**Kick-off: two-handed hedge shears**

Home gardeners want light manual shears for trimming hedges and shrubs to an even surface. They have no power at the hedge and will not service a complicated tool. We plan 50,000 a year.

**Cutting**
- At least 200 mm from pivot to blade tip.
- Blades open to at least 60 degrees.
- 70 N at each hand should put at least 300 N on a stem 50 mm from the pivot.
- Occasional green stems up to 10 mm must not slide forward out of the cut.
- The blades must keep shearing along their length as they wear. The owner resets their tension with a household spanner or screwdriver, and sharpens with a file or stone.

**Handling**
- Closed length no more than 620 mm, to fit the shipping carton.
- Mass no more than 1.1 kg, since the tool is held at arm's length.
- Each grip takes a gloved palm 100 mm wide.
- At the end of the stroke, at least 50 mm between the grips and no hard jolt.
- The underside of the grips sits at least 15 mm above the cutting plane, so that the hands ride clear of a flat-topped hedge.

**Abuse**
- 200 N at each hand on a stubborn stem, with no damage.
- 100 N at one grip, across the plane of the blades, with no lasting bend.
- 200 N pull along a handle, with nothing coming off.

**Surroundings**
Rain, sap, grit and a damp shed. Water must not collect in the handles.

**Our shop**
We make garden hand tools. One limit to plan around: our furnace hardens a steel piece whole and only once. We cannot harden an edge alone or soften one end afterwards.

**Design reasoning**

## What the hands and the stem ask for

Without friction, 300 N at 50 mm from 70 N needs a hand arm of 300 × 50 / 70 = 214 mm. Friction will take an estimated 8 to 12 N at each grip. At 12 N, a hand 243 mm behind the pivot gives only (70 − 12) × 243 / 50 = 282 N, so I place the middle of the grip at 262 mm, which gives 304 N. With a 241 mm blade, the closed tool is about 565 mm long.

Three loads size the structure:

- **Stubborn stem:** 200 N at each hand gives 200 × 262 / 45 = 1,160 N on a stem 45 mm out, and about 1.4 kN at the pivot.
- **Sideways push:** 100 N across the blades bends the flat steel the weak way.
- **Stroke end:** if the hands still press with 200 N, a stop 60 mm behind the pivot takes 200 × 262 / 60 = 870 N.

## Choosing the layout

| Choice | Taken | Alternative | Why it loses |
|---|---|---|---|
| Force | Two plain crossed levers | Linkage that multiplies by 1.5 | 60 degrees at the blades becomes 90 at the hands, with more joints to wear |
| Blade stiffness | 3.5 mm sheet with a pressed rib | Flat 5 mm sheet | Adds about 145 g a blade; the tool reaches 1.27 kg |
| Handle | Aluminium tube, about 80 g | Steel tube of the same outline, 1.2 mm wall, about 150 g | The tool reaches 1.12 kg, over the limit |
| Pivot | Bolt, lock nut and disc springs | Rivet, or bolt and nut alone | A rivet cannot be reset. A bare bolt stretches only about 0.001 mm at the clamp load, so the first wear slackens it |

## Blades that meet only where they cut

Each blade, shank and tang is one piece of C45, 3.5 mm thick, hardened to about 53 HRC. That holds an edge and can still be filed. The furnace makes the tang as hard as the edge, so all forming comes before hardening.

The inner face is ground, which leaves 3.2 mm. A single 30 degree bevel on the outer face means that the owner sharpens one side only. The edge is slightly convex, and the tips overlap by 2.5 mm when shut.

From 40 mm out, each blade bows toward the other by 1.2 mm at the tip. As they close, they spring each other straight and touch where the edges cross, with an estimated 13 to 22 N. The rib is 3 mm high at the pivot and falls to about 1.5 mm at 171 mm out.

The lower edge has a notch 45 mm from the pivot, 3 mm deep with a 7 mm radius, to hold a thick stem.

## Getting both hands above the hedge

The shanks splay 10.5 degrees and rise 12 degrees from the cutting plane. The lower shank also has a joggle that lifts its tang level with the upper one. The lowest point of the grips is then 23 mm above the cutting plane, and the grips stand 66 mm apart when shut.

## A pivot that follows wear

The bolt's square neck turns with the upper blade, so one 13 mm spanner sets the nut. The lower blade turns on the 8 mm plain shoulder in an 8.2 mm hole.

Two disc springs, rim to rim, are squeezed by 0.2 mm each to about 790 N. I estimate that a 200 N cut needs 510 N to keep the faces together and the bow 120 N. Wear of 0.1 mm costs about a quarter of the clamp. That leaves about 600 N, less than the 630 N that cut and bow need together, so the owner must reset the nut before then. A further 0.3 mm remains before the springs are flat.

## Joining flat steel to an oval tube

The tang is 17 × 3.5 mm and reaches 114 mm into the tube. A nylon sleeve fills the space; its small ribs crush by 0.2 mm a side and take up the tolerances of sheet, extrusion and moulding. A collar caps the tube's mouth and is clamped by the tang's shoulder.

A 5 mm spring pin stops the handle from pulling off. It lies under the grip and bears on 1.9 mm of thickened wall at each end: 200 / (2 × 1.9 × 5) = 11 MPa.

At the tang's shoulder, 166 mm from the hand, 200 N in the cutting plane gives 200 × 166 × 6 / (3.5 × 17²) = 197 MPa.

## Ending the stroke softly

A polyurethane bumper on each shank meets its partner. The 12 mm pad carries 870 N at an average of 6.5 MPa, with 6.5 mm of elastomer between the striking face and the steel.

## Pieces at 50,000 a year

| Piece | Count | Material | Process | What it asks of the shape |
|---|---|---|---|---|
| Upper and lower blade | 1 each | C45, painted | Blank, press, pierce, harden, grind, coat | One thickness; 5.25 mm inside radius at the foot of rib and bead |
| Pivot bolt | 1 | 23MnB4, zinc plated | Cold head, roll thread, harden | Head no more than 2.5 times the shank diameter |
| Bumper | 2 | TPU, 95 Shore A | Mould | Parting through key and barbs |
| Collar | 2 | PP | Open-and-shut mould | Draft, even wall |
| Sleeve | 2 | PA6 | Open-and-shut mould | Ribs above and below the tang in turn |
| Tube | 2 | 6063-T6, anodised | Extrude, saw, drill | One section throughout |
| Grip | 2 | TPE | Mould round a long core | Funnel at the mouth |

Bought: two ISO 7089 M8 washers, two DIN 2093 A 16 disc springs, one M8 lock nut 9.2 mm high and two ISO 8752 5 × 18 pins.

## Building a pair

1. Snap a bumper onto each shank.
2. Push a sleeve into each tube and press on the collar.
3. Drive each handle onto its tang up to the shoulder, then drive in the pin.
4. Push on the grips until their barbs snap in.
5. Grease the pivot, lay the blades together and insert the bolt from above.
6. Add washer, two springs, washer and nut. Set the nut a third of a turn past touching, then make a test cut.

## Checked against the kick-off memo

| Target | Verdict |
|---|---|
| Pivot to tip, 200 mm | Met: 241 mm |
| Opening, 60 degrees | Met: 90 degrees |
| 300 N at 50 mm from 70 N | Not yet shown: 367 N without friction; with an estimated 8 to 12 N lost at each grip, 304 to 325 N, too close to rest on an estimate. Friction to be measured |
| 10 mm stem stays put | To be tested |
| Shearing contact as the blades wear | To be tested |
| Tension and sharpening | Met: one spanner, one bevel; the notch needs a round file |
| Closed length, 620 mm | Met: about 565 mm |
| Mass, 1.1 kg | Met: about 980 g (blades 635, tubes 165, the rest 180) |
| Gloved palm, 100 mm | Met: 120 mm of grained barrel |
| 50 mm between grips | Met: 66 mm at the closest place |
| No hard jolt | To be tested |
| Grips 15 mm above the cut | Met: 23 mm at the grip's mouth |
| 200 N on a stubborn stem | Tang met by calculation: 197 MPa, or 394 MPa if the root radius doubles it, where C45 at 53 HRC yields above 1,200 MPa. Bolt: at most about 245 MPa of bending, met if it is hardened to class 8.8, which yields at 640 MPa. The cutting edge to be tested |
| 100 N sideways | Blade stays elastic: 480 MPa in the tang, an estimated 810 MPa in its root radius, against the same 1,200 MPa. Whole tool to be tested |
| 200 N pull | Pin joint met: 11 MPa on the tube, which yields at about 170 MPa; the grip's hold on the tube to be tested |
| Rain, sap, damp shed | Not yet met. The grip has a drain hole at its far end, but with the blades level or tips down the collar lies lowest, and water can leave there only through 0.15 mm of play round the tang: each collar needs a drain in its underside, and the lower blade's sleeve must be turned over, because the closed side of its rim now lies below and dams the tube |

Trade-offs that I accept:

- **Force.** At the worst friction that I expect, only 4 N remains above the 300 N, and I will measure the friction on the first pairs. Until then this stays open: above 12.7 N at each grip the target is missed, and the tubes must be longer. Against a hand at 243 mm, the longer arm widens the hands' swing and adds about 35 g and some sideways give. The added length lies in the shanks, where the steel is wide, so the tang bends no harder than with the shorter arm.
- **Sideways give.** The flat shank bends an estimated 27 mm at the grip under 100 N. Cutting does not load it that way.
- **Opening stop.** It is a ground shoulder about 5 mm long and at most 0.9 mm high, with an estimated 240 MPa on it when the grips are pulled apart with 50 N. It is not for forcing.
- **Bumper faces.** They meet about 4 degrees out of parallel, because each follows its own tilted shank. The elastomer must take that up.
- **Bolt end.** It reaches 24 mm below the cutting plane and may brush a flat hedge top.
- **Rust.** A freshly sharpened edge is bare carbon steel and needs oil.

design.py (build123d, millimetres) builds the pieces and their assembly, and ends with product, the parts list, where each made piece names the folder of its shop programs. Its other words: bodies: what moves as one, the first standing still; joins: how the copies of a body hold; joints: a tree, each at 0 in the pose drawn; holds_by: the pair that keeps a setting, or hand, or load; stops: copies that meet at the end of a range; order: each copy with the way it comes from, and how far; show: about six seconds of the product at work; stands: false if it is held, hung or bolted down; yearly: how many are made in a year; spec: the ratings, loads, sizes and flows of such a product.

FILE: design.py
"""Straight-blade hedge shears with oval aluminium handles."""
from math import cos, degrees, pi, radians, sin, sqrt, tan

from build123d import *


# Blades: origin on the pivot, +y to the tip, z = 0 on the ground inner face, outer face up
UPPER, LOWER = 1, -1  # the way that each shank is cranked
SHEET = 3.5
FACE_STOCK = 0.3  # ground off the inner face
MID = SHEET / 2 - FACE_STOCK
BLADE_L, TIP_R = 241, 1.5
EDGE_X, EDGE_Y, EDGE_R = 17.5, 40, 1250  # the convex edge: its widest place and its radius
BEVEL, BEVEL_FROM, LAND = 30, 15, 0.1
BOW = 1.2  # the set: from EDGE_Y on each blade curves toward the other, by so much at its tip
BOW_R = (BLADE_L - EDGE_Y) ** 2 / (2 * BOW)
BEVEL_R = 1 / (1 / EDGE_R + 1 / (BOW_R * tan(radians(BEVEL))))  # keeps the land even along the bowed edge
NOTCH_Y, NOTCH_R, NOTCH_DEPTH, NOTCH_BEVEL = 45, 7, 3, 35  # for thick stems, in the lower blade's edge
NOTCH_X = EDGE_X + NOTCH_R - NOTCH_DEPTH
BACK_X = 20
BACK = [(-3, BLADE_L, TIP_R), (-17, 184, 200), (-BACK_X, 60, 800), (-BACK_X, -20, 14)]  # x, y, corner radius
RIB = [(-1.5, 0, 24), (-8.5, 171, 8)]  # each end: x, y, width of the hollow
RIB_H, RIB_SLOPE = 3, 42  # the crest is flattened at RIB_H, and seats the bolt
ROOT_R = 1.5 * SHEET  # inside radius at the foot of rib and bead, the least that the blade steel takes
SEAT_Z = SHEET - FACE_STOCK + RIB_H
PIVOT_HOLE, SQUARE_R = 8.2, 1  # square in the upper blade, round in the lower
OPEN, WIDE_OPEN = 31, 90  # between the blades: as they lie, and where the upper's back meets its stop

# Shanks: u is measured across the handle and s back along it, both from the pivot
SPLAY, CRANK = 10.5, 12
HANDLE_U, CRANK_S, BEND_R = 14.5, 30, 7
JOGGLE_AT, JOGGLE_SKEW, JOGGLE_SLOPE = 31, 35, 35  # lifts the lower tang level with the upper one
GROUND = {UPPER: (SPLAY, CRANK_S + 2), LOWER: (JOGGLE_SKEW, JOGGLE_AT - 2.5)}  # end of the ground face: skew, distance
HIP = (22, 24, 60)  # u, s and corner radius of the outer edge
WAIST_R = 20
LUG_X = 6.5  # the inner edge that carries the bumper
THROAT = [(0, -29, 20), (LUG_X, -43, 15), (LUG_X, -91, 4)]  # x, y, corner radius
KEY_R, KEY_DEPTH, KEY_BLEND = 5, 3, 1  # a notch in that edge keys the bumper
KEY_X = LUG_X + KEY_DEPTH - KEY_R
BEAD = [(-1.5, -15, 9), (-5, -42, 8)]  # each end, seen from the inner face: across, along, width of the hollow
SHOULDER_S, SHOULDER_W, SHOULDER_R = 99, 27, 1.5
TANG_W, TANG_L, TANG_R = 17, 116, 5
BARB_HOLE = 4.5
FORM_MARGIN, FORM_H = 4, 60  # room round the outline in which the sheet is formed

# Handles: z along the handle, x the wide way of the oval
TUBE_W, TUBE_H = 28, 20
TUBE_L, TUBE_WALL, PIN_WALL = 221, 1.8, 3.2  # the wall is thicker under the middle flutes, where the pin bears
FLUTE_PITCH, FLUTE_R, FLUTE_DEPTH, FLUTE_BLEND = 8, 2.5, 0.7, 1  # three flutes in each broad side
BORE_W, BORE_H = TUBE_W - 2 * TUBE_WALL, TUBE_H - 2 * TUBE_WALL
PLAY, CRUSH = 0.15, 0.2  # a side: sleeve and collar clear tube and tang, and their crush ribs take up the tolerances
RIDGE_H, CREST_W, CRUSH_AT = 0.45, 2.8, 35  # the sleeve's crush ribs, and the angle of the outer ones round it
CREST_L, SIDE_W = 8, 5.5  # length of those on the tang's faces, width of those on its edges
CRUSH_R = 1.5  # the collar's ribs in the flutes
LEAD_L, LEAD = 3, 1  # lead-ins: length and depth
COLLAR_L, COLLAR_WALL, COLLAR_R, DRAFT = 21, 2.5, 2, 1
RIM_T, SLEEVE_RIB, SLEEVE_PITCH, SLEEVE_BAYS = 1.5, 3, 18, 6
RIM_W, RIM_H = 26, 18
SLEEVE_L = SLEEVE_BAYS * SLEEVE_PITCH + SLEEVE_RIB / 2
SLEEVE_H = TUBE_H - 2 * (FLUTE_DEPTH + PIN_WALL + PLAY)
SLOT_W, SLOT_H = TANG_W + 2 * PLAY, SHEET + 2 * PLAY
PIN_D, PIN_L, PIN_BORE, PIN_SLOT = 5, 18, 3, 0.6  # spring pin ISO 8752 as fitted
PIN_LEAD, PIN_TIP_D = 1, 4.4
PIN_AT = (SLEEVE_BAYS - 0.25) * SLEEVE_PITCH  # from the tube's mouth, between two ribs and under the grip
GRIP_W, GRIP_H, GRIP_L = 35, 27.5, 142
CUFF_W, CUFF_L, CUFF_STEP = 33, 11, 0.6
FLARE_W, FLARE_L, SEAM_W, DOME_W, DOME_L = 37, 10, 36, 35.5, 11
GRAINS, GRAIN_ROWS, GRAIN_H = 36, 80, 0.25  # pebbles round the barrel, their rows, their height
GRIP_DEPTH, GRIP_STRETCH, GRIP_END_WALL, DRAIN_D = 130, 1.5, 4, 2.5
CATCH_HOLE, CATCH_D, CATCH_H, CATCH_AT = 8, 7.6, 2, 15  # two barbs in the grip snap into the tube, so far from its end
TUBE_HOLES = [(PIN_AT, PIN_D), (TUBE_L - CATCH_AT, CATCH_HOLE)]
COLLAR_Z = (SHOULDER_S - CRANK_S) / cos(radians(CRANK)) + SHEET / 2 * tan(radians(CRANK))  # against the tang's shoulder
TUBE_Z = COLLAR_Z + COLLAR_WALL + RIM_T
GRIP_Z = TUBE_Z + TUBE_L - GRIP_DEPTH

# Bumpers: x from the striking face toward the shank
BUMPER_Y, BUMPER_L = -60, 21
HEAD_W, HEAD_R, HEAD_L, HEAD_EDGE = 18, 6.5, 4.5, 1.2
PAD_W, PAD_T = 12, 0.4
BODY_W, BODY_R, NOSE_R = 16, 5.5, 4.5
BARB_X, BARB_D, BARB_H, PINCH, SLOT_R = 16, 4.4, 1.2, 0.3, 0.5

# Pivot: M8 x 1.25 for an ISO 7040 nut, with two DIN 2093 disc springs between two ISO 7089 washers
BOLT_HEAD_D, BOLT_RIM, BOLT_HEAD_H, RIM_R = 20, 1.5, 4, 0.5
BOLT_D, BOLT_PITCH, BOLT_L, NECK_L = 8, 1.25, 30, 3
WASHER_D, WASHER_BORE, WASHER_T = 16, 8.4, 1.6
DISC_D, DISC_BORE, DISC_T, DISC_FREE = 16, 8.2, 0.9, 1.25  # size A 16
DISC_SQUEEZE = 0.2  # of each, as the nut is set: about 800 N
DISC_H = DISC_FREE - DISC_SQUEEZE
DISC_Z = SEAT_Z + WASHER_T + DISC_H  # where their rims meet
NUT_Z = DISC_Z + DISC_H + WASHER_T
NUT_AF, NUT_HEX, NUT_H, NUT_CROWN = 13, 6.8, 9.2, (12.2, 10.4)
PLAIN_L, RUN_OUT, ROLL_D = 15.7, 1.4, BOLT_D - 0.65 * BOLT_PITCH  # the shoulder carries the lower blade and both springs
LIFT = BOLT_L - SEAT_Z  # height of the inner faces
HALF = {UPPER: Pos(Z=LIFT) * Rot(Z=OPEN / 2), LOWER: Pos(Z=LIFT) * Rot(Z=-OPEN / 2) * Rot(Y=180)}
SHUT, WIDE = -OPEN, WIDE_OPEN - OPEN
HAND_FORCE, SIDE_FORCE = 200, 100  # newtons at each grip: on a stubborn stem, and across the blades' plane
BLADES = {1: "Upper blade-1", 2: "Lower blade-1"}
HANDLE = ["Bumper", "Collar", "Sleeve", "Tube", "Spring pin", "Grip"]
STACK = ["Washer-1", "Disc spring-1", "Disc spring-2", "Washer-2", "Lock nut-1"]


def splayed(u, s):
    """The x and y of a place on the shank."""
    return tuple(Vector(u, -s).rotate(Axis.Z, SPLAY))[:2]


def edge_at(y, radius=EDGE_R):
    return EDGE_X - radius + sqrt(radius**2 - (y - EDGE_Y) ** 2), y


def bow_at(y):
    return max(y - EDGE_Y, 0) ** 2 / (2 * BOW_R)


def shank_frame(side):
    """The middle of the cranked sheet, where the handle's axis leaves the bend."""
    return Pos(*splayed(HANDLE_U, CRANK_S), side * MID) * Rot(Z=SPLAY) * Rot(X=-side * CRANK)


def bumper_frame(side):
    """The striking face lies on the tool's centre plane when the blades are shut."""
    shank = Plane(shank_frame(side))
    face = shank.intersect(Axis((0, BUMPER_Y, 0), (0, 0, 1)))
    return Plane(face, x_dir=Vector(0, 1, 0).cross(shank.z_dir), z_dir=shank.z_dir).location


def shank_holes(side):
    """Place and diameter of the holes for the bumper's barbs and for the pin."""
    return [(bumper_frame(side) * Pos(X=BARB_X), BARB_HOLE), (shank_frame(side) * Pos(Y=-TUBE_Z - PIN_AT), PIN_D)]


def lies_in(shape, plane):
    return all(abs(plane.to_local_coords(Vector(v)).Z) < 1e-4 for v in shape.vertices())


def outline():
    """The plan that both blades share."""
    # the blanked edges of the shank stand square to the sheet; drawn upright
    half = [(SHOULDER_W / 2, SHOULDER_S, SHOULDER_R), (TANG_W / 2, SHOULDER_S, SHOULDER_R), (TANG_W / 2, SHOULDER_S + TANG_L, TANG_R)]
    shank = [(HANDLE_U - u, s, r) for u, s, r in half] + [(HANDLE_U + u, s, r) for u, s, r in half[::-1]] + [HIP]
    corners = [(*edge_at(BLADE_L), TIP_R), *BACK, *THROAT, *[(*splayed(u, s), r) for u, s, r in shank], (*edge_at(0), WAIST_R)]
    with BuildSketch() as plan:
        with BuildLine():
            Polyline([c[:2] for c in corners])
            ThreePointArc(edge_at(0), edge_at(BLADE_L / 2), edge_at(BLADE_L))
        make_face()
        for x, y, r in corners:
            fillet(plan.vertices().sort_by_distance((x, y, 0))[0], r)
        with Locations((KEY_X, BUMPER_Y)):
            Circle(KEY_R, mode=Mode.SUBTRACT)
        fillet(plan.vertices().sort_by_distance((LUG_X, BUMPER_Y, 0))[:2], KEY_BLEND)
    return plan.sketch


def swage(ends, level, fall=0):
    """A tapered round rib on the XY plane, offset by level from its hollow side; its far end lies lower by fall."""
    radii = [w / 2 / sin(radians(RIB_SLOPE)) for _, _, w in ends]
    a, b = [Vector(x, y, -r * cos(radians(RIB_SLOPE)) - z) for (x, y, _), r, z in zip(ends, radii, (0, fall))]
    length, (ra, rb) = (b - a).length, [r + level for r in radii]
    flank = Vector((ra - rb) / length, sqrt(1 - ((ra - rb) / length) ** 2))
    with BuildPart() as rib:
        with BuildSketch(Plane(a, x_dir=b - a, z_dir=Vector(0, 0, 1).cross(b - a))):
            with BuildLine():
                line = Line(flank * ra, Vector(length, 0) + flank * rb)
                RadiusArc((-ra, 0), line @ 0, ra)
                RadiusArc(line @ 1, (length + rb, 0), rb)
                Line((-ra, 0), (length + rb, 0))
            make_face()
        revolve(axis=Axis(a, b - a))
        split(bisect_by=Plane.XY.offset(RIB_H + level), keep=Keep.BOTTOM)
    return rib.part


def under_bow(z):
    """All that lies under the level z of a blade: flat round the pivot, bowed toward the tip."""
    end = BLADE_L + 2 * FORM_MARGIN
    with BuildPart() as under:
        with BuildSketch(Plane.YZ):
            with BuildLine():
                bow = TangentArc((EDGE_Y, z), (end, z - bow_at(end)), tangent=(1, 0))
                Polyline(bow @ 1, (end, -FORM_H), (-end, -FORM_H), (-end, z), bow @ 0)
            make_face()
        extrude(amount=BLADE_L, both=True)
    return under.part


def sheet_planes(side):
    """The middle of the sheet from bend to bend: blade, joggle (lower only) and shank."""
    joggle = Plane(Rot(Z=JOGGLE_SKEW) * Pos(0, -JOGGLE_AT, MID) * Rot(X=JOGGLE_SLOPE))
    flat, shank = Plane.XY.offset(MID), Plane(shank_frame(side))
    return [flat, shank] if side == UPPER else [flat, joggle, shank]


def under_sheet(side, level):
    """All that lies under the pressed sheet's inner face (level 0) or outer face (level SHEET)."""
    off = level - SHEET / 2
    planes = [plane.offset(off) for plane in sheet_planes(side)]
    with BuildSketch() as plan:
        add(outline())
        offset(amount=FORM_MARGIN)
    with BuildPart() as crank:
        extrude(plan.sketch, FORM_H, both=True)
        for plane in planes[1:]:
            split(bisect_by=plane, keep=Keep.BOTTOM if side == UPPER else Keep.TOP)
    with BuildPart() as form:
        extrude(plan.sketch, FORM_H, both=True)
        add(under_bow(MID + off), mode=Mode.INTERSECT)
        add(crank.part, mode=Mode.ADD if side == UPPER else Mode.SUBTRACT)
        for a, b, grow in zip(planes, planes[1:], (-side * off, -off)):
            fillet(form.edges().filter_by(lambda e: lies_in(e, a) and lies_in(e, b)), BEND_R + grow)
        # the rib stands on the outer face, the shank's bead on the inner face
        add(Pos(Z=-FACE_STOCK) * swage(RIB, level, bow_at(RIB[1][1])))
        fillet(form.edges(Select.NEW), ROOT_R + SHEET - level)
        add(shank_frame(side) * Pos(Z=SHEET / 2) * Rot(Y=180) * swage(BEAD, SHEET - level), mode=Mode.SUBTRACT)
        fillet(form.edges(Select.NEW), ROOT_R + level)
    return form.part


def blade(side):
    skew, back = GROUND[side]
    with BuildPart() as wheel:
        with BuildSketch(Plane(Rot(Z=skew))):
            with Locations((0, -back)):
                Rectangle(2 * BLADE_L, 2 * BLADE_L, align=(Align.CENTER, Align.MIN))
        extrude(amount=-SHEET)
        if side == LOWER:
            # the opening stop: a square shoulder in the foot of the joggle, which the upper blade's back meets flat
            with Locations((BACK_X, -BACK_X)):
                Box(BACK_X, BACK_X, SHEET, align=(Align.MIN, Align.MIN, Align.MAX))
        add(under_bow(0), mode=Mode.INTERSECT)
    with BuildPart() as steel:
        add(under_sheet(side, SHEET))
        add(under_sheet(side, 0), mode=Mode.SUBTRACT)
        extrude(outline(), FORM_H, both=True, mode=Mode.INTERSECT)
        with BuildSketch():
            if side == UPPER:
                RectangleRounded(PIVOT_HOLE, PIVOT_HOLE, SQUARE_R)
            else:
                Circle(PIVOT_HOLE / 2)
        extrude(amount=FORM_H, mode=Mode.SUBTRACT)
        for place, d in shank_holes(side):
            with Locations(place):
                Cylinder(d / 2, 2 * SHEET, mode=Mode.SUBTRACT)
        # the inner face is ground along the bow, and as far back as the bend
        add(wheel.part, mode=Mode.SUBTRACT)
        # the bevel follows the edge
        centre, heel = Vector(EDGE_X - BEVEL_R, EDGE_Y, LAND), Vector(*edge_at(BEVEL_FROM, BEVEL_R), LAND)
        with BuildSketch(Plane(heel, x_dir=heel - centre, z_dir=(heel - centre).cross(Vector(0, 0, 1)))):
            run = SHEET / tan(radians(BEVEL))
            Polygon((run, -SHEET), (run, SHEET), (-run, SHEET), align=None)
        revolve(axis=Axis(centre, (0, 0, 1)), revolution_arc=degrees(BLADE_L / BEVEL_R), mode=Mode.SUBTRACT)
        if side == LOWER:
            with Locations((NOTCH_X, NOTCH_Y, LAND)):
                Cylinder(NOTCH_R, SHEET, mode=Mode.SUBTRACT)
                Cone(NOTCH_R, NOTCH_R + SHEET / tan(radians(NOTCH_BEVEL)), SHEET, align=(Align.CENTER, Align.CENTER, Align.MIN), mode=Mode.SUBTRACT)
    return steel.part


def make_upper_blade():
    return blade(UPPER)


def make_lower_blade():
    return blade(LOWER)


def off_oval(x, up, out):
    """The place that lies so far outside the tube's oval, above (up = 1) or below x."""
    a, b = TUBE_W / 2, TUBE_H / 2
    on = Vector(x, up * b * sqrt(1 - (x / a) ** 2))
    return on + Vector(on.X / a**2, on.Y / b**2).normalized() * out


def flutes(out=FLUTE_R - FLUTE_DEPTH, xs=(-FLUTE_PITCH, 0, FLUTE_PITCH)):
    """The centres of the flutes, or of ribs that run in them."""
    return [off_oval(x, up, out) for x in xs for up in (1, -1)]


def fluted(w, h, centres, radius):
    """An oval with round grooves."""
    with BuildSketch() as section:
        Ellipse(w / 2, h / 2)
        with Locations(centres):
            Circle(radius, mode=Mode.SUBTRACT)
        fillet(section.vertices().filter_by(lambda v: abs(v.Y) > FLUTE_R), FLUTE_BLEND)
    return section.sketch


def tube_section():
    with BuildSketch() as section:
        add(fluted(TUBE_W, TUBE_H, flutes(), FLUTE_R))
        add(fluted(BORE_W, BORE_H, flutes(xs=[0]), FLUTE_R + PIN_WALL), mode=Mode.SUBTRACT)
    return section.sketch


def make_tube():
    with BuildPart() as tube:
        extrude(tube_section(), TUBE_L)
        for z, d in TUBE_HOLES:
            with Locations(Plane.XZ * Pos(Y=z)):
                Cylinder(d / 2, 2 * TUBE_H, mode=Mode.SUBTRACT)
    return tube.part


def oval_plug(w, h, z0, z1):
    """An oval bar whose end faces are drafted from its middle plane."""
    lean = h * tan(radians(DRAFT))
    with BuildPart() as plug:
        with BuildSketch(Plane.XY.offset(z0)):
            Ellipse(w / 2, h / 2)
        extrude(amount=z1 - z0)
        with BuildSketch(Plane.YZ):
            Polygon((0, z0), (h, z0 + lean), (h, z1 - lean), (0, z1), (-h, z1 - lean), (-h, z0 + lean), align=None)
        extrude(amount=w, both=True, mode=Mode.INTERSECT)
    return plug.part


def ridge(width, length, ramp=0):
    """A pointed crush rib along z, with its crest on the origin, pointing to -y; flanks and ramped ends are lead-ins."""
    with BuildPart() as part:
        Wedge(width, RIDGE_H, length, width / 2, ramp, width / 2, length - ramp, rotation=(0, 0, 180), align=(Align.CENTER, Align.MAX, Align.CENTER))
    return part.part


def make_sleeve():
    """Two rails for the tang's edges, tied by ribs that lie above and below the tang in turn."""
    a, b = BORE_W / 2 - PLAY, BORE_H / 2 - PLAY
    ends = (SLEEVE_PITCH / 2, (SLEEVE_BAYS - 0.5) * SLEEVE_PITCH)
    with BuildPart() as sleeve:
        for z, less in ((-RIM_T / 2, 0), (SLEEVE_L - LEAD_L, 0), (SLEEVE_L, LEAD)):
            with BuildSketch(Plane.XY.offset(z)):
                Ellipse(a - less, b - less)
        loft(ruled=True)
        Box(TUBE_W, SLEEVE_H, 3 * SLEEVE_L, mode=Mode.INTERSECT)
        add(oval_plug(RIM_W, RIM_H, -RIM_T, 0))
        # four crush ribs at each end wedge it in the tube
        for turn in map(radians, (CRUSH_AT, 180 - CRUSH_AT, 180 + CRUSH_AT, -CRUSH_AT)):
            out = Vector(b * cos(turn), a * sin(turn)).normalized()
            crest = Plane(Vector(a * cos(turn), b * sin(turn)) + out * (PLAY + CRUSH), x_dir=out.rotate(Axis.Z, 90), z_dir=(0, 0, 1))
            with Locations([crest.offset(z) for z in ends]):
                add(ridge(CREST_W, SLEEVE_PITCH - LEAD_L, LEAD_L))
        Box(SLOT_W, SLOT_H, 3 * SLEEVE_L, mode=Mode.SUBTRACT)
        for up, bays in ((1, [k + 0.5 for k in range(SLEEVE_BAYS)]), (-1, range(SLEEVE_BAYS + 1))):
            with BuildSketch(Plane.ZX):
                with Locations([(k * SLEEVE_PITCH, 0) for k in bays]):
                    Rectangle(SLEEVE_PITCH - SLEEVE_RIB, SLOT_W)
            extrude(amount=up * TUBE_H / 2, taper=-DRAFT, mode=Mode.SUBTRACT)
        # ridges on each cross rib, and on the rails at both ends, wedge the tang
        with Locations([Rot(Z=180 * k) * Pos(0, SHEET / 2 - CRUSH, k * SLEEVE_PITCH / 2) * Rot(Y=90) for k in range(2 * SLEEVE_BAYS + 1)]):
            add(ridge(CREST_W, CREST_L))
        with Locations([Rot(Z=side) * Pos(0, TANG_W / 2 - CRUSH, z + way * SLEEVE_PITCH / 4) * Rot(Y=90) for side in (90, -90) for z in ends for way in (1, -1)]):
            add(ridge(SIDE_W, SHEET))
    return sleeve.part


def make_collar():
    """A cap over the tube's mouth, shut in between the tang's shoulder and the sleeve's rim."""
    a, b, lean = TUBE_W / 2 + COLLAR_WALL, TUBE_H / 2 + COLLAR_WALL, COLLAR_L * tan(radians(DRAFT))
    with BuildPart() as collar:
        with BuildSketch():
            Ellipse(a - lean, b - lean)
        with BuildSketch(Plane.XY.offset(COLLAR_L)):
            Ellipse(a, b)
        loft()
        fillet(collar.edges().group_by(Axis.Z)[0], COLLAR_R)
        for z, grow in ((COLLAR_WALL, 0), (COLLAR_L, 2 * PLAY)):
            with BuildSketch(Plane.XY.offset(z)):
                Ellipse(TUBE_W / 2 + grow, TUBE_H / 2 + grow)
        loft(mode=Mode.SUBTRACT)
        # a tapered crush rib in each flute
        with Locations(Pos(Z=COLLAR_WALL)), Locations(flutes(CRUSH_R - FLUTE_DEPTH - CRUSH)):
            Cone(CRUSH_R, CRUSH_R - CRUSH - PLAY, COLLAR_L - COLLAR_WALL, align=(Align.CENTER, Align.CENTER, Align.MIN))
        with BuildSketch():
            Rectangle(SLOT_W + 2 * SHOULDER_R, SLOT_H)
        extrude(amount=COLLAR_WALL, mode=Mode.SUBTRACT)
    return collar.part


def grip_body():
    """A smooth cuff and dome, and between them a grained barrel that flares at both ends."""
    seam = GRIP_L - DOME_L
    with BuildPart() as body:
        with BuildSketch(Plane.XZ):
            with BuildLine():
                Polyline((0, 0), (CUFF_W / 2, 0), (FLARE_W / 2 - CUFF_STEP, CUFF_L), (0, CUFF_L), close=True)
            make_face()
            with BuildLine():
                dome = TangentArc((0, GRIP_L), (DOME_W / 2, seam), tangent=(1, 0))
                Polyline(dome @ 0, (0, seam), dome @ 1)
            make_face()
        revolve(axis=Axis.Z)
        scale(by=(1, GRIP_H / GRIP_W, 1), about=(0, 0, 0))
        # staggered pebbles, which fade toward the mould's parting
        turns = [k * pi / GRAINS for k in range(2 * GRAINS)]
        for row in range(GRAIN_ROWS + 1):
            z = CUFF_L + (seam - CUFF_L) * row / GRAIN_ROWS
            width = GRIP_W + sum((w - GRIP_W) * max(1 - abs(z - end) / FLARE_L, 0) ** 2 for w, end in ((FLARE_W, CUFF_L), (SEAM_W, seam)))
            radii = [(width + (-1) ** (row + k) * GRAIN_H * abs(sin(turn))) / 2 for k, turn in enumerate(turns)]
            with BuildSketch(Plane.XY.offset(z)):
                with BuildLine():
                    Spline([(r * cos(turn), r * sin(turn) * GRIP_H / GRIP_W) for r, turn in zip(radii, turns)], periodic=True)
                make_face()
        loft(ruled=True)
    return body.part


def barb(d, h):
    """A round barb on the XY plane: h high at -x, where it holds, and ramped down to nothing at +x."""
    with BuildPart() as stud:
        Cylinder(d / 2, 2 * h)
        split(bisect_by=Plane((0, 0, h / 2), z_dir=(h, 0, d + PLAY)), keep=Keep.BOTTOM)
    return stud.part

def grip_room():
    """The bore, whose ribs fill the tube's flutes; a shoulder for the tube's end, and the hollow of the dome."""
    w, h = TUBE_W - GRIP_STRETCH, TUBE_H - GRIP_STRETCH
    with BuildPart() as room:
        with BuildSketch(Plane.XZ):
            with BuildLine():
                crown = TangentArc((0, GRIP_L - GRIP_END_WALL), (BORE_W / 2, GRIP_DEPTH), tangent=(1, 0))
                Polyline(crown @ 0, (0, GRIP_DEPTH), crown @ 1)
            make_face()
        revolve(axis=Axis.Z)
        scale(by=(1, BORE_H / BORE_W, 1), about=(0, 0, 0))
        extrude(fluted(w, h, flutes(FLUTE_R - FLUTE_DEPTH - GRIP_STRETCH / 2), FLUTE_R), GRIP_DEPTH)
        # the mouth is a funnel
        for z, grow in ((0, LEAD), (2 * LEAD_L, -LEAD)):
            with BuildSketch(Plane.XY.offset(z)):
                Ellipse(w / 2 + grow, h / 2 + grow)
        loft()
        with Locations([Rot(Z=turn) * Plane((0, h / 2, GRIP_DEPTH - CATCH_AT), x_dir=(0, 0, -1), z_dir=(0, -1, 0)).location for turn in (0, 180)]):
            add(barb(CATCH_D, CATCH_H), mode=Mode.SUBTRACT)
    return room.part


def make_grip():
    with BuildPart() as grip:
        add(grip_body())
        add(grip_room(), mode=Mode.SUBTRACT)
        # a hole under the dome lets air and water out
        with BuildSketch(Plane.XZ * Pos(Y=GRIP_DEPTH + DRAIN_D)):
            Circle(DRAIN_D / 2)
        extrude(amount=GRIP_H, mode=Mode.SUBTRACT)
    return grip.part


def bumper_room():
    """A slot that pinches the shank, with a key for its notch and a barb from each side for its hole."""
    half = (SHEET - PINCH) / 2
    with BuildPart() as room:
        with BuildSketch(Plane.XZ):
            wall = [(LUG_X, half), (BUMPER_L - LEAD_L / 2, half), (BUMPER_L + LEAD_L / 2, half + LEAD)]
            slot = Polygon(*wall, *[(x, -z) for x, z in wall[::-1]], align=None)
            fillet(slot.vertices().group_by(Axis.X)[0], SLOT_R)
        extrude(amount=HEAD_W, both=True)
        with Locations((KEY_X, 0)):
            Cylinder(KEY_R, SHEET, mode=Mode.SUBTRACT)
        with Locations([Rot(X=turn) * Pos(BARB_X, 0, -half) for turn in (0, 180)]):
            add(barb(BARB_D, BARB_H), mode=Mode.SUBTRACT)
    return room.part


def make_bumper():
    """A head with a striking pad, and two legs that straddle the shank."""
    with BuildPart() as bumper:
        with BuildSketch(Plane.YZ.offset(PAD_T)):
            RectangleRounded(HEAD_W, HEAD_W, HEAD_R)
        extrude(amount=HEAD_L - PAD_T)
        fillet(bumper.edges().filter_by(Plane.YZ), HEAD_EDGE)
        with BuildSketch(Plane.YZ):
            RectangleRounded(PAD_W, PAD_W, HEAD_R - (HEAD_W - PAD_W) / 2)
        extrude(amount=PAD_T)
        with BuildSketch(Plane.YZ.offset(PAD_T)):
            RectangleRounded(BODY_W, BODY_W, BODY_R)
        extrude(amount=BUMPER_L - PAD_T, taper=DRAFT)
        fillet(bumper.edges().group_by(Axis.X)[-1], NOSE_R)
        add(bumper_room(), mode=Mode.SUBTRACT)
    return bumper.part


def bolt_profile():
    """Thread, run-out, plain shoulder and domed head, in radius and height."""
    r, root, rim, thread = BOLT_D / 2, ROLL_D / 2, BOLT_HEAD_D / 2, -PLAIN_L - RUN_OUT
    with BuildSketch() as profile:
        with BuildLine():
            Polyline((0, BOLT_HEAD_H), (0, -BOLT_L), (r, -BOLT_L), (r, thread), (root, thread), (root, root - r - PLAIN_L), (r, -PLAIN_L), (r, 0), (rim, 0), (rim, BOLT_RIM))
            TangentArc((0, BOLT_HEAD_H), (rim, BOLT_RIM), tangent=(1, 0))
        make_face()
        fillet(profile.vertices().group_by(Axis.X)[-1], RIM_R)
    return profile.sketch


def make_pivot_bolt():
    with BuildPart() as bolt:
        revolve(Plane.XZ * bolt_profile(), Axis.Z)
        with BuildSketch():
            RectangleRounded(BOLT_D, BOLT_D, SQUARE_R)
        extrude(amount=-NECK_L)
    return bolt.part


def make_washer():
    with BuildPart() as washer:
        with BuildSketch():
            Circle(WASHER_D / 2)
            Circle(WASHER_BORE / 2, mode=Mode.SUBTRACT)
        extrude(amount=WASHER_T)
    return washer.part


def make_disc_spring():
    with BuildPart() as disc:
        with BuildSketch(Plane.XZ):
            Polygon((DISC_D / 2, 0), (DISC_D / 2, DISC_T), (DISC_BORE / 2, DISC_H), (DISC_BORE / 2, DISC_H - DISC_T), align=None)
        revolve(axis=Axis.Z)
    return disc.part


def make_lock_nut():
    with BuildPart() as nut:
        with BuildSketch():
            RegularPolygon(NUT_AF / 2, 6, major_radius=False)
        extrude(amount=NUT_HEX)
        with Locations((0, 0, NUT_HEX)):
            Cone(NUT_CROWN[0] / 2, NUT_CROWN[1] / 2, NUT_H - NUT_HEX, align=(Align.CENTER, Align.CENTER, Align.MIN))
        Hole(BOLT_D / 2)
    return nut.part


def make_spring_pin():
    with BuildPart() as pin:
        with BuildSketch(Plane.XZ):
            end = [(PIN_D / 2, PIN_L / 2 - PIN_LEAD), (PIN_TIP_D / 2, PIN_L / 2), (PIN_BORE / 2, PIN_L / 2)]
            Polygon(*end, *[(r, -z) for r, z in end[::-1]], align=None)
        revolve(axis=Axis.Z)
        Box(PIN_D, PIN_SLOT, PIN_L, align=(Align.MIN, Align.CENTER, Align.CENTER), mode=Mode.SUBTRACT)
    return pin.part


def half_steps(n, side):
    """The order in which bumper and handle go onto blade n."""
    shank, bumper = Plane(HALF[side] * shank_frame(side)), Plane(HALF[side] * bumper_frame(side))
    return [
        {"put": [BLADES[n]]},
        {"put": [f"Bumper-{n}"], "from": list(-bumper.x_dir), "travel": BUMPER_L},
        {"group": f"handle {n}", "steps": [
            {"put": [f"Tube-{n}"]},
            {"put": [f"Sleeve-{n}"], "from": list(shank.y_dir), "travel": SLEEVE_L + 5},
            {"put": [f"Collar-{n}"], "from": list(shank.y_dir), "travel": COLLAR_L + 5}]},
        {"put": [f"@handle {n}"], "from": list(-shank.y_dir), "travel": TANG_L + 10},
        {"put": [f"Spring pin-{n}"], "from": list(shank.z_dir), "travel": PIN_L + 5},
        {"put": [f"Grip-{n}"], "from": list(-shank.y_dir), "travel": GRIP_L},
    ]


if __name__ == "__main__":
    upper, lower = HALF[UPPER], HALF[LOWER]
    handles = [place * shank_frame(side) * Rot(X=90) for side, place in HALF.items()]
    tube, sleeve, collar, grip = make_tube(), make_sleeve(), make_collar(), make_grip()
    bumper, pin, washer, disc = make_bumper(), make_spring_pin(), make_washer(), make_disc_spring()
    assembly = Compound(children=[
        upper * make_upper_blade(),  # Upper blade-1
        lower * make_lower_blade(),  # Lower blade-1
        upper * Pos(Z=SEAT_Z) * make_pivot_bolt(),  # Pivot bolt-1
        *[lower * Pos(Z=z) * washer for z in (SEAT_Z, NUT_Z - WASHER_T)],  # Washer
        *[lower * Pos(Z=DISC_Z) * Rot(X=turn) * disc for turn in (180, 0)],  # Disc spring
        lower * Pos(Z=NUT_Z) * make_lock_nut(),  # Lock nut-1
        *[place * bumper_frame(side) * bumper for side, place in HALF.items()],  # Bumper
        *[place * Pos(Z=COLLAR_Z) * collar for place in handles],  # Collar
        *[place * Pos(Z=TUBE_Z) * sleeve for place in handles],  # Sleeve
        *[place * Pos(Z=TUBE_Z) * tube for place in handles],  # Tube
        *[place * Pos(Z=TUBE_Z + PIN_AT) * Rot(X=90) * pin for place in handles],  # Spring pin
        *[place * Pos(Z=GRIP_Z) * Rot(Z=turn) * grip for place, turn in zip(handles, (0, 180))],  # Grip
    ])

product = {
    "name": "Hedge shears",
    "yearly": 50000,
    "pieces": {
        "Upper blade": {"folder": "upper_blade", "material": "steel C45", "finish": "#4c4f54 paint"},
        "Lower blade": {"folder": "lower_blade", "material": "steel C45", "finish": "#4c4f54 paint"},
        "Pivot bolt": {"folder": "pivot_bolt", "material": "bolt steel 23MnB4", "finish": "zinc steel"},
        "Bumper": {"folder": "bumper", "material": "TPU", "finish": "black rubber"},  # 95 Shore A
        "Collar": {"folder": "collar", "material": "PP", "finish": "black plastic"},
        "Sleeve": {"folder": "sleeve", "material": "PA6", "finish": "black plastic"},
        "Tube": {"folder": "tube", "material": "aluminium 6063-T6", "finish": "aluminium"},
        "Grip": {"folder": "grip", "material": "TPE", "finish": "black rubber"},
        "Washer": {"bought": "ISO7089 M8"},
        "Disc spring": {"bought": "disc spring DIN 2093 A 16, 16 x 8.2 x 0.9, free height 1.25", "material": "spring steel", "finish": "blackened steel", "grams": 1},
        "Lock nut": {"bought": "ISO7040 M8"},
        "Spring pin": {"bought": "slotted spring pin ISO 8752 5 x 18", "material": "stainless spring steel 301", "finish": "stainless steel", "grams": 1.7},
    },
    "bodies": {
        "lower half": ["Lower blade-1", *[f"{name}-2" for name in HANDLE]],
        # only friction turns the washers with the keyed bolt, and they may slip on either face
        "upper half": ["Upper blade-1", *[f"{name}-1" for name in HANDLE], "Pivot bolt-1", *STACK],
    },
    "joins": [join for n, name in BLADES.items() for join in (
        [f"Bumper-{n}", name, "snap"],
        [f"Sleeve-{n}", name, "press"],
        [f"Sleeve-{n}", f"Tube-{n}", "press"],
        [f"Collar-{n}", f"Tube-{n}", "press"],
        [f"Spring pin-{n}", name, "press"],
        [f"Spring pin-{n}", f"Tube-{n}", "press"],
        [f"Grip-{n}", f"Tube-{n}", "press"],
        [f"Grip-{n}", f"Tube-{n}", "snap"])],
    # the blades are drawn with their free bow; as they shut they spring each other straight, with 13 to 22 N where the edges cross
    "joints": [{"name": "open", "type": "hinge", "on": "lower half", "moves": "upper half", "at": [0, 0, LIFT], "axis": [0, 0, 1], "range": [SHUT, WIDE], "holds_by": "hand"}],
    "stops": [
        {"joint": "open", "at": SHUT, "between": ["Bumper-1", "Bumper-2"]},
        {"joint": "open", "at": WIDE, "between": ["Upper blade-1", "Lower blade-1"]},
    ],
    "order": [
        *half_steps(2, LOWER),
        {"group": "upper half", "steps": half_steps(1, UPPER)},
        {"put": ["@upper half"], "from": [0, 0, 1], "travel": 40},
        {"put": ["Pivot bolt-1"], "from": [0, 0, 1], "travel": BOLT_L + 5},
        *[{"put": [name], "from": [0, 0, -1], "travel": BOLT_L} for name in STACK],
    ],
    "show": [{"move": {"open": angle}, "seconds": seconds} for angle, seconds in ((SHUT, 0.8), (25, 1.4), (SHUT, 0.8), (25, 1.4), (SHUT, 0.8), (0, 0.8))],
    "stands": False,
    "spec": {"grams": 980, "loads": [
        {"joint": "open", "newtons": HAND_FORCE},
        {"on": "Grip-1", "newtons": HAND_FORCE, "way": list(-Plane(HALF[UPPER] * shank_frame(UPPER)).y_dir)},
        {"on": "Grip-1", "newtons": SIDE_FORCE, "way": [0, 0, -1]}]},
}
